**Hand-over note: left-hand clutch lever assembly for large cruisers**

The customer sells replacement parts to cruiser owners under several labels and wants 12,000 clutch lever assemblies a year. Each is the hand lever with the bracket that carries it and the left mirror. Bar, cable and mirror are not supplied.

**Fits to**
- Handlebar 25.4 mm.
- Switch housing, directly outboard of the bracket: 50 mm wide, reaching 28 mm from the bar's axis. Then a 32 mm grip, ending 180 mm from the housing's inner end. The lever must never reach past the grip, or it hits the ground first.
- Cable: 2 mm wire, 5/16 inch ferrule, and a factory-fitted eyelet 4.5 mm thick, 16 mm across, bored 3/8 inch.
- Mirror stud 5/16 inch.

**Use**
- The clutch needs 11 mm of cable, free play included, and pulls back with up to 400 N. The hand should need no more than 120 N.
- A 250 N squeeze on a seized cable must bend nothing.
- Four gloved fingers need 90 mm of straight finger face. The free end must be blunt, at least 16 mm across.
- No rattle at idle, and no more than 4 mm of up-and-down shake at the tip when new.
- It must keep its angle on the bar when the lever is pushed up or down with 100 N.
- Owners fit it with ordinary hand tools, leaving grip and housing in place. The tool for the bar fixing goes in the pack.

**Other limits**
- Bright chrome look; 96 hours of neutral salt spray without blisters.
- 400 g at most.
- Works cost 25 euros a set.

The maker casts and chromes motorcycle hardware. It has no forging press, and assembly is by hand at one bench.

**Design reasoning**

**What the hand and the cable ask**

I measure from the bar's axis, with x = 0 at the switch housing's inner end, x outboard and y forward.

Two loads matter. In use the cable pulls with 400 N. On a seized cable the rider's 250 N is multiplied by the lever ratio. The middle of the fingers lies 107 mm from the pivot.

The cable's anchor point can sit between two limits. With a pull of 28.8 degrees, 11 mm of travel needs a radius of 11 / (2 sin 14.4°) = 22 mm. A hand force of 120 N allows 120 × 107 / 400 = 32 mm before friction. I take 26 mm. That gives 12.9 mm of cable and 400 × 26 / 107 = 97 N. At either end of the pull the cable's lever shrinks to 26 × cos 14.4° = 25.2 mm. The seized case then becomes 250 × 107 / 25.2 = 1,060 N in the cable and, added as vectors, up to 1,100 N at the pivot.

**Getting round the switch housing**

The pivot stands 39.3 mm ahead of the bar's axis. Toward the housing the lever's hub is just under 10 mm in radius, so it clears the housing by 1.7 mm even at full pull. The blade passes in front of the housing and then drops toward the grip in a sharp dog-leg. At full pull it is still about 2.5 mm clear of the housing's outer corner.

The fingers set both ends of the blade. A 19.6 mm ball and a gentler dog-leg would leave about 80 mm of straight face against 90. Another 10 mm of blade would reach 186 mm and pass the grip's end, and beside the housing there is no room for 10 mm either. So each end gives a part: the ball is 17 mm and the lever reaches 179 mm, which gains about 6 mm, and the sharp dog-leg gives the rest. The face runs straight from x = 60 to x = 144 at 23 degrees, and 84 / cos 23° = 91 mm.

The grip is the stop at the end of the pull. A stop in the bracket would have to suit every worn or thick grip, so I leave it out. The cable is arranged to pass square to its anchor radius at half stroke, which keeps the wire nearly in line throughout.

**Holding the bar without stripping it**

A closed clamp band would be one casting fewer, but it has to slide on from the bar's end, past grip and housing. So the bracket is a perch and a separate cap, with two 1/4-20 screws. Each half stops 0.3 mm short of the bar's axis. The 0.6 mm gap makes the screws squeeze the bar and not press the halves together.

At 7 N m each screw pulls about 7 / (0.2 × 0.00635) = 5,500 N. With friction of 0.15, both halves hold roughly 0.15 × 11,000 × 2 × 0.0127 = 42 N m. A push of 100 N at the ball, 108 mm ahead of the bar, asks for 11 N m. The screws engage 10.5 mm of thread. The bar seats are cored between their lands, which saves metal.

A hand can reach 10 N m on the key, and each screw then pulls about 7,900 N. With the bar's push spread as a cosine, the middle of the cap bends with 7,900 × 4.9 mm = 39 N m and is stretched by 0.64 × 7,900 = 5,060 N. A plain round back of 23.8 mm radius would see about 180 MPa there, and A380 yields near 160. So the cap's back is turned about an axis 4 mm behind the bar's, which makes it 2.6 mm thicker across the bar. That gives 39,000 / 490 + 5,060 / 310 = 96 MPa. Beside the screw seats, where the cap gains less, I estimate 130 MPa.

**A pivot that turns freely and stays quiet**

The lever turns in an 18 mm slot between two 4.2 mm cheeks. A plain bolt across this open slot could draw the cheeks together and use up the lever's 0.2 mm of side play. I choose a headed steel pin with an E-ring and 0.4 mm of end play. The owner has to take this pin out to pin the eyelet, and a ring with ears would need ring pliers. The E-ring's groove is deep, 7 mm across, but it lies outside the cheek and so outside the pin's loaded length.

The pin is 9.5 mm as plated. A split acetal bush springs into the lever's bore by hand, where a solid bronze one would need pressing and reaming. Fitted, it leaves 0.1 mm of play on the pin. Tip shake is then 2 × 166 × (0.1 / 17.4 + 0.025 / 26.4) = 2.2 mm.

Side play would still rattle. A wave washer round the pin would press only at the hub and leave the anchor end free to chatter. Instead, an acetal leaf clip on the lever presses one cheek between pivot and anchor. This holds two thrust pads, one round each bore, against the other cheek. I estimate 17 N when new.

**Letting the cable in**

The eyelet is 16 mm across and cannot be threaded through a hole for the wire. A 2.5 mm slit therefore opens the cable seat toward the front, and the wire drops in sideways. The eyelet lies in a 5 mm slot between the lever's two feet and turns on a nylon pin, so the wire does not bend at its end. The cheeks keep that pin in place with no fastener.

At rest a toe on each foot stands on the milled floor of the perch's slot, about 33 mm from the pivot. At 400 N they carry 400 × 25.2 / 33 = 305 N on some 50 mm², or 6 MPa.

**Three castings for 25 euros and 400 g**

The castings weigh nearly 300 g in aluminium. In zinc they would weigh about 700 g, so zinc is out.

- **Perch and cap:** A380, pressure die cast, which suits thin cheeks and cored hollows at 12,000 a year. They need draft and even walls. Machining stays shallow, because deep cuts open the porous core. The perch takes three slides; its slot and bar seat are milled and both pivot holes reamed in one pass. The cap is drawn along its screws and only drilled.
- **Lever:** milling it from the solid would start with a block of 177 × 87 × 27 mm, over 1 kg, which the cost aim rules out. Forging needs a press that the maker lacks. The lever has a thick shoulder and a solid ball, where pressure die casting would trap pores, so it is gravity cast in A356 and heat treated to T6. The back of the blade is hollowed by a slide.

At the dog-leg a 250 N squeeze gives 12.4 N m. Counted as a half ellipse only 8.4 mm deep, the section has 178 mm³, so a straight bar would see about 70 MPa. The sharp bend has a radius of only some 6.5 mm on the finger side, which is the stretched one, and raises the stress there by about half, to 70 × 1.5 = 105 MPa. That is about two thirds of the alloy's yield.

All three are polished and plated with copper, nickel and chrome, 29 micrometres together. Bores and threads are masked.

**Small pieces**

The pivot pin is cold headed from C10C steel, ground and nickel plated. Bush, clip and anchor pin are injection moulded: at this volume the moulds cost less than turning and fitting metal ones. Clamp screws, washers, the M3 clip screw, the E-ring and a 5/32 inch hex key are bought.

**Order at the bench**

1. Spring the bush into the lever, split toward the cable seat, and grease it. Push in the anchor pin.
2. Lay the clip in its pocket and screw it down, only snug.
3. Slide the lever into the perch, pressing the clip down.
4. Push in the pivot pin and press the E-ring on from the side.
5. Add cap, washers and screws; check the swing; pack with the key.

**Check against the brief**

- Bar, housing, ferrule, eyelet and mirror stud: met. The bar seat is 25.4 mm. The 7.94 mm ferrule has an 8.1 mm seat and the equally thick stud a 9.1 mm hole. The 4.5 mm eyelet has a 5 mm slot and, bored 9.53 mm, a 9.3 mm pin. In front of the housing the least gap is 0.6 mm, at the perch's lugs.
- Reach along the bar: met as drawn, 179 mm at the worst angle against 180. That leaves 1 mm for the castings' tolerance, so the first ones must be measured and the lever's mould shortened if they run over.
- Cable travel: met, 12.9 mm against 11.
- Hand force: met, 97 N, or about 105 N with friction, against 120.
- 250 N on a seized cable: to be tested on first castings.
- Straight finger face: met, about 91 mm against 90.
- Blunt end: met, 17 mm against 16.
- Shake: met, 2.2 mm, or 3.2 with the bush at 0.15 mm of play, against 4.
- Rattle: to be tested. The clip may lose half of its force over some seasons, so the test must include an aged one.
- Angle on the bar: to be tested.
- Fitting with grip and housing in place: met. The key is packed. Ordinary tools: met. Pinning the eyelet means taking out ring and pivot pin, but the E-ring comes off with a screwdriver and goes on with ordinary pliers.
- Salt spray: to be tested.
- Mass: met, 343 g by calculation against 400.
- Cost: not costed. Castings, plating, small pieces and bench time must be added up against the 25 euros before release. The cast lever, the moulded small pieces and the hand-fitted bush serve it.

Three weak spots remain. The finger face stands 62 mm from the bar's axis at the dog-leg and 80 mm at mid-blade, which is long for small hands, and there is no adjuster. The customer must still be asked whether the lever needs one. The cap is meant for 7 N m, and a hand reaches 10 with 160 N on the key's 62.5 mm arm. By the sums above the cap stands that, but the spread of the bar's push is an estimate, and a bent cap can let the lever come loose on the road. The first castings must therefore be tested with a hard pull on the key. A small closed void may remain in the lightly loaded ball, which has no riser, to spare the polished face. This stays open: first castings must be sawn through there, and if polishing could reach the void, the ball needs a riser after all.

The hard pull on the key and the costing hold up the release.

design.py (build123d, millimetres) builds the pieces and their assembly, and ends with product, the parts list, where each made piece names the folder of its shop programs. Its other words: bodies: what moves as one, the first standing still; joins: how the copies of a body hold; joints: a tree, each at 0 in the pose drawn; holds_by: the pair that keeps a setting, or hand, or load; flexible: thin and springy; stops: copies that meet at the end of a range; order: each copy with the way it comes from, and how far; show: about six seconds of the product at work; stands: false if it is held, hung or bolted down; mounted: what a wall, door or bench holds; beside: lies by the product; bends: pressed aside as the other moves; part_of: the larger machine; yearly: how many are made in a year; spec: the ratings, loads, sizes and flows of such a product.

FILE: design.py
"""Chrome clutch lever with perch, for a 1 inch handlebar.

Perch, cap and lever share one origin: on the bar's axis (x), in the flange's face and the lever's mid-plane.
"""
from functools import cache
from math import cos, radians, sin, sqrt, tan

from build123d import *


# Clamp
BAR_D = 25.4  # 1 inch handlebar
SPLIT = 0.3  # each half stops this short of the bar's axis, so that the screws squeeze the bar
FLANGE_R, FLANGE_T = 28.7, 3.4
RING_R, RING_W = 23.8, 27.5
# The cap's back is turned about an axis behind the bar's, which makes it 2.6 thicker across the bar
CAP_BACK_Y = -4
CAP_BACK = [(-2.6, 0, 0), (-2.6, 23.9, 0), (-4.8, 22.4, 1.5), (-24, 22.4, 2), (-25.5, 0, 0)]  # x, radius, corner radius
# Hollows in the bar seat: x from, x to, height, radius of the floor
RELIEFS = [(-8.2, -3.2, 50, 16), (-24.3, -20.8, 50, 14.8), (-22.5, -11.8, 13, 16.5)]
SCREW_X, SCREW_Z = -15, 18
# Screw boss: y, height, half width at the foot, fullness
BOSS = [(-18, 15.6, 8.8, 0.6), (-15.5, 21.5, 8.8, 0.6), (-13, 24.3, 8.8, 0.6), (-9, 25, 8.8, 0.6), (-4.5, 25.3, 8.8, 0.6),
        (0, 25.4, 8.8, 0.6), (4.5, 25.4, 8.8, 0.62), (9, 25.3, 8.8, 0.7), (13, 25.2, 8.8, 0.78), (16.5, 25.1, 8.8, 0.85),
        (19.7, 24.9, 8.8, 0.92), (22.5, 24.1, 8.6, 0.92), (24.3, 22, 8, 0.88), (25.2, 19, 7.1, 0.8), (25.7, 15.5, 5.8, 0.7), (26.1, 12.9, 4.2, 0.6)]
SEAT_Y, SEAT_D = -13, 14
SCREW_D, SCREW_PITCH = 6.35, 1.27  # 1/4-20 UNC, tightened on the bar to 7 N m
SCREW_L, SCREW_CLEAR, TAP_DRILL, TAP_DEPTH, DRILL_DEPTH = 25.4, 6.8, 5.1, 13, 16.5
HEAD_R, HEAD_H = 5.55, 3.35
WASHER_D, WASHER_BORE, WASHER_T = 12.7, 6.7, 1.6

# Perch
DRAFT = 1.5
CHEEK_Z, SLOT_Z = 13.2, 9
CHEEK = [(-25.2, 15, 0), (22.7, 15, 0), (23.3, 37.5, 12), (5.8, 51.7, 6.7), (19.8, 58.9, 1),
         (20.3, 69.5, 25), (15.5, 81, 2), (-35, 73.2, 15), (-21.5, 29, 5), (-25.2, 24, 4)]  # x, y, corner radius
LUG_Y = 28.6
SWITCH_W = 50  # the motorcycle's switch housing
NOTCH, NOTCH_W = (12, 31.3), 6
PIVOT, PIVOT_D = (4.5, 39.3), 9.525  # 3/8 inch
MIRROR, MIRROR_D = (-14, 41.1), 9.1  # clearance hole for a 5/16 inch mirror stud
SLOT_FRONT, SLOT_R = 90, 4.85
HUB_FLOOR, CABLE_FLOOR = -5.6, -13
SLOT_STEPS = [(HUB_FLOOR, 27), (CABLE_FLOOR, 48)]  # x of a floor of the slot, and the y where it starts
PERCH_RELIEFS = [*RELIEFS, (-8.2, -3.2, 22, 23.5), (-19.8, -11.8, 22, 33.5)]  # deep cores
SLOT_CORE = (-24.5, 60, 20)  # x of the floor, y, width
CABLE_Y, CABLE_END, CABLE_BOSS_R = 65, -36, 7.5
FERRULE_D, FERRULE_DEPTH, WIRE_D, SLIT_W = 8.1, 8, 4.5, 2.5  # seat for a 5/16 inch cable ferrule

# Lever
PULL = 28.8  # degrees from rest until the blade meets the motorcycle's 32 mm grip, after 12.9 mm of cable
TONGUE_Z = 7.5
# Thrust pads round both bores; their sloping rims lead the lever into the slot.
PAD_Z, HUB_PAD, ANCHOR_PAD = 8.9, (8.7, 8), (8.5, 6.5)  # radius at the foot and at the face
HUB_BORE = 11.5
# Each foot ends in a toe with a milled flat. At rest both toes stand on the slot's floor.
TONGUE = [(-5.2, 28.9, 9.3), (9, 30.4, 8), (20, 40.3, 0.8), (6.9, 49.8, 6), (16.4, 57.6, 10), (24, 59.9, 0), (28, 70, 0),
          (19.5, 81.5, 0), (CABLE_FLOOR - 1.3, 75.4, 1.2), (CABLE_FLOOR - 1.3, 69, 2), (CABLE_FLOOR + 1, 66, 3),
          (CABLE_FLOOR + 1, 50, 2.5), (-4.4, 50, 1.5)]
ANCHOR_R, ANCHOR_ANGLE, ANCHOR_BORE = 26, 90 + PULL / 2, 9.5  # for a 3/8 inch cable eyelet
EYELET_W, EYELET_R, EYELET_AT = 5, 30, (-21, 72)  # sawn slot between the feet
CLIP_SCREW, CLIP_ANGLE = (25.7, 72.7), 218
CLIP_KNEE, CLIP_TURN = 31, -38  # so far from the screw the clip turns off between pivot and anchor
POCKET_Z, POCKET_W = 5.8, 9.525  # the clip's seat is milled, since its height sets the clip's force
POCKET_WINGS, POCKET_TAIL = [(195, 10), (228, 10)], 20  # heading and length from the screw; length from the knee
CLIP_THREAD, CLIP_SCREW_L, CLIP_TAP_DRILL, CLIP_TAP_DEPTH, CLIP_DRILL_DEPTH = 3, 8, 2.5, 7, 9  # M3, only snug at 0.15 N m
BALL, BALL_R, BALL_ANGLE = (155.5, 108.3), 8.5, 52  # reaches 179 along the bar at the worst angle
# Sections: x, y of the grip side, heading, thickness, half width, place of the widest line, hollow, fullness
NECK = [(22.9, 59.4, 10.5, 24.6, 12.8, 1.6, 0, 0.92), (27.5, 60.2, 5, 25.2, 12.8, 1.6, 0, 0.9), (33.5, 61, -3, 22, 12.8, 1.6, 0, 0.86),
        (39.2, 60.1, -15, 16.8, 12.9, 1.5, 0, 0.79), (45.3, 57.2, -27, 13.6, 13.1, 1.4, 0.4, 0.7), (51.8, 53.3, -24, 11.8, 13.3, 1.2, 1.6, 0.62),
        (60.3, 51, 0, 11, 13.2, 1.2, 2.6, 0.6), (69.8, 54, 20, 10.5, 12.8, 1.2, 2.8, 0.58)]
BLADE = [(79.3, 58.4, 26, 10.5, 12.1, 1.2, 2.6, 0.58), (138.3, 87, 26, 7.6, 7.5, 1.2, 0.9, 0.58)]
THROAT = [(146.2, 90.6, 29, 7.5, 7.1, 1.8, 0.3, 0.56), (152.1, 94.1, 37, 8.7, 7.1, 3.2, 0, 0.56),
          (156.2, 97.4, 46, 11.7, 7.5, 5.7, 0, 0.56), (159.6, 100.5, 52, 15.6, 8.1, 7.7, 0, 0.56)]
CIRCLE = 0.5523  # fullness of a round section

# Small pieces
PIN_PLATE = 0.025  # nickel for outdoors
PIN_D, PIN_TIP, PIN_EDGE = 9.5 - 2 * PIN_PLATE, 16.3, 0.4
PIN_HEAD_D, PIN_HEAD_T = 13, 2
END_PLAY = 0.4  # of the pin, so that the ring still goes in over the thickest casting
RING_GROOVE_D, RING_GROOVE_W, RING_T, RING_ANGLE = 7, 1, 0.9, 180  # E-ring, pushed on from outboard
E_RING_D, E_RING_MOUTH = 14, 5.8
# The bush is drawn free. Its split closes 0.6 in the hub; its bore is then 9.6, which leaves 0.1 of play on the plated pin.
BUSH_D, BUSH_BORE, BUSH_L, BUSH_SPLIT, BUSH_SLANT, BUSH_EDGE = 11.7, 9.8, 17.4, 1.2, 12, 0.3
BUSH_ANGLE = 195  # fitted with the split toward the cable seat, where the pin never presses
ANCHOR_D, ANCHOR_CORE, ANCHOR_L = 9.3, 4.5, 16.8  # its end play leaves room for the gate's stub on one end
CLIP_T, CLIP_HOLE, CLIP_EYE_R, CLIP_EYE_T = 1.5, 3.3, 3.2, 3
CLIP = [(-4.3, -3, 4), (9, -8, 2.5), (13.5, -4.3, 4), (29.3, -4.3, 3), (38.3, -11.3, 1.5), (42.5, -5.9, 2),
        (31.5, 4.3, 4), (-4.3, 4.3, 4)]
# The leaf arches clear of the cheek, from its foot to a tip that slides freely on the pocket's floor.
# Only its button touches, with about 17 N, at a place that the cheek covers through the whole pull.
CLIP_FOOT, CLIP_TIP, CLIP_RISE = 5, 40, 1.4
BUTTON, BUTTON_R, CLIP_PRESS = (31.5, -1.8), 2, 0.55  # free, it would stand so far into the cheek
KEY_AF, KEY_LONG, KEY_SHORT, KEY_BEND = 3.97, 62.5, 24.5, 6  # 5/32 inch
KEY_AT, KEY_ANGLE = (37.8, 25.5), 22


def along(start, heading, length):
    return start[0] + length * cos(radians(heading)), start[1] + length * sin(radians(heading))


ANCHOR = along(PIVOT, ANCHOR_ANGLE, ANCHOR_R)
KNEE = along(CLIP_SCREW, CLIP_ANGLE, CLIP_KNEE)
SCREWS = [(SCREW_X, z) for z in (SCREW_Z, -SCREW_Z)]
RING_Z = CHEEK_Z + END_PLAY
UP = (Align.CENTER, Align.CENTER, Align.MIN)
DOWN = (Align.CENTER, Align.CENTER, Align.MAX)


def outline(corners):
    """A face through corners (x, y, radius), anticlockwise."""
    with BuildSketch() as sketch:
        with BuildLine():
            FilletPolyline([c[:2] for c in corners], radius=[c[2] for c in corners], close=True)
        make_face()
    return sketch.face()


def boss_section(y, top, half, full):
    """A screw boss across y: a hump whose flanks flare out into the ring or the cheek."""
    foot = max(sqrt(max(RING_R**2 - y**2, 0)), CHEEK_Z) - 0.5
    flank = [(half, foot), (0.62 * half, foot + 0.4), (full * half, top), (0, top)]
    edges = [Edge.make_bezier(*flank), Edge.make_bezier(*[(-x, z) for x, z in reversed(flank)]), Edge.make_line((-half, foot), flank[0])]
    return Pos(SCREW_X, y) * Plane.XZ.location * Face(Wire(edges))


@cache
def half_ring(side):
    """The flanged half ring of the perch (side 1) or the cap (side -1) with its bosses, still solid inside."""
    profile = [(0, 0, 0), (0, FLANGE_R, 2.2), (-FLANGE_T + 0.2, FLANGE_R, 0.9), (-FLANGE_T - 0.2, RING_R, 1.5),
               (-RING_W + 1, RING_R, 3), (-RING_W - 1, 0, 0)]
    with BuildPart() as ring:
        loft([boss_section(*row) for row in BOSS])
        mirror(about=Plane.XY)
        revolve(outline(profile), Axis.X)
        if side < 0:
            revolve(Pos(0, CAP_BACK_Y) * outline(CAP_BACK), Axis((0, CAP_BACK_Y, 0), (1, 0, 0)))
        split(bisect_by=Plane((0, side * SPLIT, 0), z_dir=(0, side, 0)))
    return ring.part


def relief(side, x0, x1, height, floor):
    """A cored hollow in a half of the bar seat; the lands between the hollows grip the bar."""
    with BuildPart() as hollow:
        with BuildSketch(Plane.XZ):
            with Locations(((x0 + x1) / 2, 0)):
                Rectangle(x1 - x0, height)
        extrude(amount=-side * (floor + 1), taper=2.5)
        Cylinder(floor, 3 * RING_W, rotation=(0, 90, 0), mode=Mode.INTERSECT)
        fillet(hollow.edges().filter_by(lambda edge: abs(edge.center().Y) > 1), 0.8)
    return hollow.part


def slot_core():
    """A pocket behind the slot's floor, which thins the walls round the cable."""
    x, y, width = SLOT_CORE
    with BuildPart() as pocket:
        with BuildSketch(Plane.YZ.offset(x)):
            with Locations((y, 0)):
                RectangleRounded(width, 2 * SLOT_Z - 4.4, 3.5)
        extrude(amount=CABLE_FLOOR + 1 - x, taper=-2.5)
        fillet(pocket.faces().sort_by(Axis.X)[0].edges(), 1)
    return pocket.part


def cable_seat():
    """The ferrule's seat and the passage for the wire."""
    with BuildPart() as seat:
        with Locations(Plane((CABLE_END, CABLE_Y, 0), z_dir=(1, 0, 0))):
            Cone(FERRULE_D / 2 + 0.3, FERRULE_D / 2, FERRULE_DEPTH, align=UP)
            Cone(WIRE_D / 2 + 0.5, WIRE_D / 2, SLOT_CORE[0] - CABLE_END, align=UP)
    return seat.part


def switch_corner():
    """The room that the switch housing takes between flange and lugs."""
    with BuildPart() as corner:
        with BuildSketch():
            Polygon((0, -10), (SWITCH_W, -10), (SWITCH_W, LUG_Y + SWITCH_W * tan(radians(1))), (0, LUG_Y), align=None)
        extrude(amount=60, both=True)
    return corner.part


@cache
def perch_body():
    """The perch before slot, bar seat and holes."""
    with BuildPart() as body:
        extrude(outline(CHEEK), CHEEK_Z, taper=DRAFT)
        fillet(body.faces().sort_by(Axis.Z)[-1].edges(), 0.6)
        mirror(about=Plane.XY)
        with Locations(Plane((CABLE_END, CABLE_Y, 0), z_dir=(1, 0, 0))):
            Cone(CABLE_BOSS_R, CABLE_BOSS_R + 1, 15, align=UP)
        fillet(body.edges(Select.NEW), 1.5)
        fillet(body.faces().sort_by(Axis.X)[0].edges(), 1.2)
        add(half_ring(1))
        add(switch_corner(), mode=Mode.SUBTRACT)
        with BuildSketch(Plane.XY.offset(SLOT_Z - 2)):
            with Locations((NOTCH[0], NOTCH[1] - 3)):
                SlotCenterToCenter(6, NOTCH_W, rotation=90)
        extrude(amount=8, taper=-3, mode=Mode.SUBTRACT)
        add([*(relief(1, *row) for row in PERCH_RELIEFS), slot_core(), cable_seat()], mode=Mode.SUBTRACT)
    return body.part


def make_perch():
    with BuildPart() as perch:
        add(perch_body())
        Cylinder(BAR_D / 2, 3 * RING_W, rotation=(0, 90, 0), mode=Mode.SUBTRACT)
        for x, y in [(0, LUG_Y - 2 * SLOT_R), *SLOT_STEPS]:
            with BuildSketch(Plane.YZ.offset(x)):
                with Locations((y, 0)):
                    RectangleRounded(SLOT_FRONT - y, 2 * SLOT_Z, SLOT_R, align=(Align.MIN, Align.CENTER))
            extrude(amount=50, mode=Mode.SUBTRACT)
        with Locations(PIVOT):
            Hole(PIVOT_D / 2)
        with Locations(MIRROR):
            Hole(MIRROR_D / 2)
        with Locations((0, CABLE_Y, 0)):
            Box(50, 20, SLIT_W, align=(Align.MAX, Align.MIN, Align.CENTER), mode=Mode.SUBTRACT)
        with Locations(*[Plane((x, SPLIT, z), z_dir=(0, -1, 0)) for x, z in SCREWS]):
            Cylinder(SCREW_D / 2, TAP_DEPTH, align=DOWN, mode=Mode.SUBTRACT)
            Cylinder(TAP_DRILL / 2, DRILL_DEPTH, align=DOWN, mode=Mode.SUBTRACT)
    return perch.part


def screw_seat():
    """The sunk seat of a washer, rounded in its corner."""
    with BuildPart() as seat:
        Cone(SEAT_D / 2, SEAT_D / 2 + 0.6, 12, align=UP)
        fillet(seat.faces().sort_by(Axis.Z)[0].edges(), 0.5)
    return seat.part


@cache
def cap_body():
    """The cap as cast, before its screw holes."""
    with BuildPart() as body:
        add(half_ring(-1))
        split(bisect_by=Plane((0, -SPLIT, 0), z_dir=(-1, tan(radians(1)), 0)))
        with Locations(*[Plane((x, SEAT_Y, z), z_dir=(0, -1, 0)) for x, z in SCREWS]):
            add(screw_seat(), mode=Mode.SUBTRACT)
        Cylinder(BAR_D / 2, 3 * RING_W, rotation=(0, 90, 0), mode=Mode.SUBTRACT)
        add([relief(-1, *row) for row in RELIEFS], mode=Mode.SUBTRACT)
    return body.part


def make_cap():
    with BuildPart() as cap:
        add(cap_body())
        with Locations(*[Plane((x, SEAT_Y, z), z_dir=(0, -1, 0)) for x, z in SCREWS]):
            Hole(SCREW_CLEAR / 2)
    return cap.part


def lever_rows():
    """All sections from shoulder to tip: the blade tapers evenly, and the last ones lie on the ball."""
    blade = [tuple(a + (b - a) * k / 6 for a, b in zip(*BLADE)) for k in range(7)]
    ball = []
    for latitude in (0, 20, 40, 56, 70, 82):
        r = BALL_R * cos(radians(latitude))
        at = Vector(BALL) + Vector(BALL_R * sin(radians(latitude)), -r).rotate(Axis.Z, BALL_ANGLE)
        ball.append((at.X, at.Y, BALL_ANGLE, 2 * r, r, r, 0, CIRCLE))
    return NECK + blade + THROAT + ball


def section(x, y, heading, thick, high, widest, hollow, full, lean=0):
    """The upper half of a section: hollow toward the grip, convex toward the fingers. Square ones take draft."""
    draft = (full - CIRCLE) * high / 10
    back = [(hollow, 0), (hollow + draft, full * high), (widest - full * (widest - draft) - 1.3 * hollow, high), (widest, high)]
    front = [(widest, high), (widest + full * (thick - widest), high), (thick - draft, full * high), (thick, 0)]
    face = Face(Wire([Edge.make_bezier(*back), Edge.make_bezier(*front), Edge.make_line(front[-1], back[0])]))
    return Pos(x, y) * Rot(Z=heading) * Rot(Y=lean) * Plane.YZ.location * face


@cache
def lever_half(stock=0):
    """The upper half of the lever as cast, with stock on the pads."""
    shoulder, *rows = lever_rows()
    with BuildPart() as half:
        loft([section(*shoulder, lean=2), *[section(*row) for row in rows]])
        extrude(outline(TONGUE), TONGUE_Z, taper=2)
        root = half.edges(Select.NEW).filter_by(Plane.XY).filter_by_position(Axis.Z, TONGUE_Z - 0.1, TONGUE_Z + 0.1)
        fillet(root.sort_by(SortBy.LENGTH)[-1], 1.5)
        high = PAD_Z - TONGUE_Z
        for centre, (foot, face) in [(PIVOT, HUB_PAD), (ANCHOR, ANCHOR_PAD)]:
            with Locations((*centre, TONGUE_Z)):
                Cone(foot, face - (foot - face) * stock / high, high + stock, align=UP)
    return half.part


def make_lever():
    with BuildPart() as lever:
        add(lever_half())
        mirror(about=Plane.XY)
        split(bisect_by=Plane.YZ.offset(CABLE_FLOOR))
        with Locations(PIVOT):
            Hole(HUB_BORE / 2)
        with Locations(ANCHOR):
            Hole(ANCHOR_BORE / 2)
        with Locations(EYELET_AT):
            Cylinder(EYELET_R, EYELET_W, mode=Mode.SUBTRACT)
        with BuildSketch(Plane.XY.offset(POCKET_Z)):
            runs = [(KNEE, CLIP_ANGLE + CLIP_TURN, POCKET_TAIL), (CLIP_SCREW, CLIP_ANGLE, CLIP_KNEE)]
            for start, heading, length in runs + [(CLIP_SCREW, *wing) for wing in POCKET_WINGS]:
                with Locations(Pos(start) * Rot(Z=heading) * Pos(X=length / 2)):
                    SlotCenterToCenter(length, POCKET_W)
        extrude(amount=10, mode=Mode.SUBTRACT)
        with Locations((*CLIP_SCREW, POCKET_Z)):
            Cylinder(CLIP_THREAD / 2, CLIP_TAP_DEPTH, align=DOWN, mode=Mode.SUBTRACT)
            Cylinder(CLIP_TAP_DRILL / 2, CLIP_DRILL_DEPTH, align=DOWN, mode=Mode.SUBTRACT)
    return lever.part


def make_pivot_pin():
    with BuildPart() as pin:
        with Locations((0, 0, -CHEEK_Z)):
            Cylinder(PIN_HEAD_D / 2, PIN_HEAD_T, align=DOWN)
            Cylinder(PIN_D / 2, CHEEK_Z + PIN_TIP, align=UP)
        ends = pin.faces().sort_by(Axis.Z)
        chamfer(ends[0].edges() + ends[-1].edges(), PIN_EDGE)
        with BuildSketch(Plane.XY.offset(RING_Z)):
            Circle(PIN_D)
            Circle(RING_GROOVE_D / 2 - PIN_PLATE, mode=Mode.SUBTRACT)
        extrude(amount=RING_GROOVE_W, mode=Mode.SUBTRACT)
    return pin.part


def bush_split():
    """The slanting split, which lets the bush spring into its bore."""
    with BuildPart() as blade:
        with BuildSketch(Plane.YZ):
            Rectangle(BUSH_SPLIT, 2 * BUSH_L, rotation=BUSH_SLANT)
        extrude(amount=BUSH_D)
    return blade.part


def make_bush():
    with BuildPart() as bush:
        Cylinder(BUSH_D / 2, BUSH_L)
        chamfer(bush.edges().filter_by(GeomType.CIRCLE), BUSH_EDGE)
        Hole(BUSH_BORE / 2)
        add(bush_split(), mode=Mode.SUBTRACT)
    return bush.part


def make_anchor_pin():
    with BuildPart() as pin:
        Cylinder(ANCHOR_D / 2, ANCHOR_L)
        chamfer(pin.edges().filter_by(GeomType.CIRCLE), 0.5)
        Cone(ANCHOR_CORE / 2 - 0.3, ANCHOR_CORE / 2, ANCHOR_L, mode=Mode.SUBTRACT)
    return pin.part


def clip_underside():
    """All that lies under the clip, whose leaf arches up to press on the cheek."""
    with BuildPart() as under:
        with BuildSketch(Plane.XZ):
            with BuildLine():
                Polyline((CLIP_TIP, 0), (50, 0), (50, -15), (-20, -15), (-20, 0), (CLIP_FOOT, 0))
                ThreePointArc((CLIP_FOOT, 0), ((CLIP_FOOT + CLIP_TIP) / 2, CLIP_RISE), (CLIP_TIP, 0))
            make_face()
        extrude(amount=20, both=True)
    return under.part


def make_clip():
    with BuildPart() as clip:
        add(Pos(Z=CLIP_T) * clip_underside())
        with Locations((*BUTTON, CLIP_T)):
            Cone(BUTTON_R + 3, BUTTON_R, SLOT_Z + CLIP_PRESS - POCKET_Z - CLIP_T, align=UP)
        with Locations((0, 0, CLIP_T)):
            Cone(CLIP_EYE_R + 0.2, CLIP_EYE_R, CLIP_EYE_T - CLIP_T, align=UP)
        extrude(outline(CLIP), 5, mode=Mode.INTERSECT)
        add(clip_underside(), mode=Mode.SUBTRACT)
        Hole(CLIP_HOLE / 2)
    return clip.part


def make_clamp_screw():
    with BuildPart() as screw:
        with BuildSketch(Plane.XZ):
            with BuildLine():
                Polyline((2.7, HEAD_H), (0, HEAD_H), (0, -SCREW_L), (2.5, -SCREW_L), (SCREW_D / 2, 0.7 - SCREW_L),
                         (SCREW_D / 2, 0), (HEAD_R, 0), (HEAD_R, 0.7))
                RadiusArc((HEAD_R, 0.7), (2.7, HEAD_H), -6)
            make_face()
        revolve(axis=Axis.Z)
        with BuildSketch(Plane.XY.offset(1.1)):
            RegularPolygon(KEY_AF / 2 + 0.02, 6, major_radius=False)
        extrude(amount=3, mode=Mode.SUBTRACT)
    return screw.part


def make_washer():
    with BuildPart() as washer:
        Cylinder(WASHER_D / 2, WASHER_T, align=UP)
        Hole(WASHER_BORE / 2)
    return washer.part

def make_clip_screw():
    # M3 x 8 pan head, cross recess
    with BuildPart() as screw:
        Cylinder(5.6 / 2, 2.4, align=UP)
        fillet(screw.edges().sort_by(Axis.Z)[-1], 1.3)
        Cylinder(CLIP_THREAD / 2, CLIP_SCREW_L, align=DOWN)
        with BuildSketch(Plane.XY.offset(2.4)):
            Rectangle(3.2, 0.8)
            Rectangle(0.8, 3.2)
        extrude(amount=-1.6, mode=Mode.SUBTRACT)
    return screw.part


def make_retaining_ring():
    with BuildPart() as ring:
        with BuildSketch():
            Circle(E_RING_D / 2)
            Circle(RING_GROOVE_D / 2, mode=Mode.SUBTRACT)
            with PolarLocations(4.2, 2, start_angle=120, angular_range=240):
                Circle(1.3, mode=Mode.SUBTRACT)
            Rectangle(8, E_RING_MOUTH, align=(Align.MIN, Align.CENTER), mode=Mode.SUBTRACT)
        extrude(amount=RING_T)
    return ring.part


def make_hex_key():
    with BuildPart() as key:
        with BuildLine():
            FilletPolyline((KEY_LONG, 0), (0, 0), (0, -KEY_SHORT), radius=KEY_BEND)
        with BuildSketch(Plane.YZ.offset(KEY_LONG)):
            RegularPolygon(KEY_AF / 2, 6, major_radius=False)
        sweep()
    return key.part

if __name__ == "__main__":
    bar = Pos(0, 0, FLANGE_R)
    pivot = bar * Pos(PIVOT)
    hung = pivot * Pos(Z=-END_PLAY)  # the pin hangs on its ring
    pocket = bar * Pos(*CLIP_SCREW, POCKET_Z)
    seats = [bar * Pos(x, SEAT_Y, z) * Rot(X=90) for x, z in SCREWS]
    washer, screw = make_washer(), make_clamp_screw()
    assembly = Compound(children=[
        bar * make_perch(),  # Perch-1
        bar * make_cap(),  # Cap-1
        *[seat * washer for seat in seats],  # Washer
        *[seat * Pos(Z=WASHER_T) * screw for seat in seats],  # Clamp screw
        bar * make_lever(),  # Lever-1
        pivot * Rot(Z=BUSH_ANGLE) * make_bush(),  # Bush-1
        bar * Pos(ANCHOR) * make_anchor_pin(),  # Anchor pin-1
        pocket * Rot(Z=CLIP_ANGLE) * make_clip(),  # Clip-1
        pocket * Pos(Z=CLIP_EYE_T) * make_clip_screw(),  # Clip screw-1
        hung * make_pivot_pin(),  # Pivot pin-1
        hung * Pos(Z=RING_Z) * Rot(Z=RING_ANGLE) * make_retaining_ring(),  # Retaining ring-1
        Pos(*KEY_AT, KEY_AF / 2) * Rot(Z=KEY_ANGLE) * make_hex_key(),  # Hex key-1
    ])

product = {
    "name": "Clutch lever with perch",
    "yearly": 12000,
    "part_of": "motorcycle",
    "stands": False,
    "mounted": ["Perch-1", "Cap-1"],
    "beside": ["Hex key-1"],
    "pieces": {
        "Perch": {"folder": "perch", "material": "aluminium A380", "finish": "chrome"},
        "Cap": {"folder": "cap", "material": "aluminium A380", "finish": "chrome"},
        "Lever": {"folder": "lever", "material": "aluminium A356", "finish": "chrome"},  # heat treated to T6
        "Pivot pin": {"folder": "pivot_pin", "material": "cold-heading steel C10C", "finish": "nickel"},
        "Bush": {"folder": "bush", "material": "acetal (POM)", "finish": "black plastic", "flexible": True},
        "Anchor pin": {"folder": "anchor_pin", "material": "PA6", "finish": "white plastic"},
        "Clip": {"folder": "clip", "material": "acetal (POM)", "finish": "black plastic", "flexible": True},
        "Clamp screw": {"bought": "button head socket screw 1/4-20 UNC x 1 inch, with locking patch", "material": "steel", "finish": "chrome",
                        "threads": [{"male": True, "d": SCREW_D, "pitch": SCREW_PITCH, "from": [0, 0, 0], "to": [0, 0, -SCREW_L]}]},
        "Washer": {"bought": "flat washer 1/4 inch, 6.7 x 12.7 x 1.6", "material": "steel", "finish": "chrome"},
        "Clip screw": {"bought": "pan head screw M3 x 8 to ISO 7045, with locking patch", "material": "steel", "finish": "nickel",
                       "threads": [{"male": True, "d": CLIP_THREAD, "pitch": 0.5, "from": [0, 0, 0], "to": [0, 0, -CLIP_SCREW_L]}]},
        "Retaining ring": {"bought": "E-ring for a 7 mm groove, DIN 6799", "material": "spring steel", "finish": "nickel", "flexible": True},
        "Hex key": {"bought": "hex key 5/32 inch", "material": "steel", "finish": "blackened steel"},
    },
    # The pivot pin and the anchor pin float in their holes and may turn there
    "bodies": {"perch": ["Perch-1"], "lever": ["Lever-1", "Bush-1", "Anchor pin-1", "Clip-1", "Clip screw-1"]},
    "joins": [["Bush-1", "Lever-1", "press"],  # the split bush is only sprung into its bore, and the cheeks shut it in
              ["Retaining ring-1", "Pivot pin-1", "snap"]],  # pressed into its groove from the side with pliers
    "joints": [{"name": "pull", "type": "hinge", "on": "perch", "moves": "lever", "at": [*PIVOT, FLANGE_R], "axis": [0, 0, -1],
                "range": [0, PULL], "holds_by": "hand"}],  # the clutch's own spring returns it through the cable
    "stops": [{"joint": "pull", "at": 0, "between": ["Lever-1", "Perch-1"]}],  # the other stop is the motorcycle's grip
    "bends": [["Clip-1", "Perch-1"]],
    "order": [
        {"put": ["Perch-1"]},
        {"group": "lever", "steps": [
            {"put": ["Lever-1"]},
            {"put": ["Bush-1", "Anchor pin-1"], "from": [0, 0, 1], "travel": 25},
            {"put": ["Clip-1"], "from": [0, 0, 1], "travel": 15},
            {"put": ["Clip screw-1"], "from": [0, 0, 1], "travel": 15}]},
        {"put": ["@lever"], "from": [1, 0, 0], "travel": 45},
        {"put": ["Pivot pin-1"], "from": [0, 0, -1], "travel": 35},
        {"put": ["Retaining ring-1"], "from": [1, 0, 0], "travel": 20},
        {"put": ["Cap-1"], "from": [0, -1, 0], "travel": 20},
        {"put": ["Washer-1", "Washer-2"], "from": [0, -1, 0], "travel": 20},
        {"put": ["Clamp screw-1", "Clamp screw-2"], "from": [0, -1, 0], "travel": 40},
        {"put": ["Hex key-1"], "from": [0, 0, 1], "travel": 10}],
    "show": [{"move": {"pull": PULL}, "seconds": 1.3}, {"move": {"pull": 0}, "seconds": 2},
             {"move": {"pull": PULL}, "seconds": 1}, {"move": {"pull": 0}, "seconds": 1.7}],
    "spec": {"loads": [{"on": "Lever-1", "newtons": 250, "way": [0.44, -0.9, 0], "at": [104, 80, FLANGE_R]},
                       {"on": "Anchor pin-1", "newtons": 400, "way": [-1, 0, 0], "at": [*ANCHOR, FLANGE_R]}]},
}
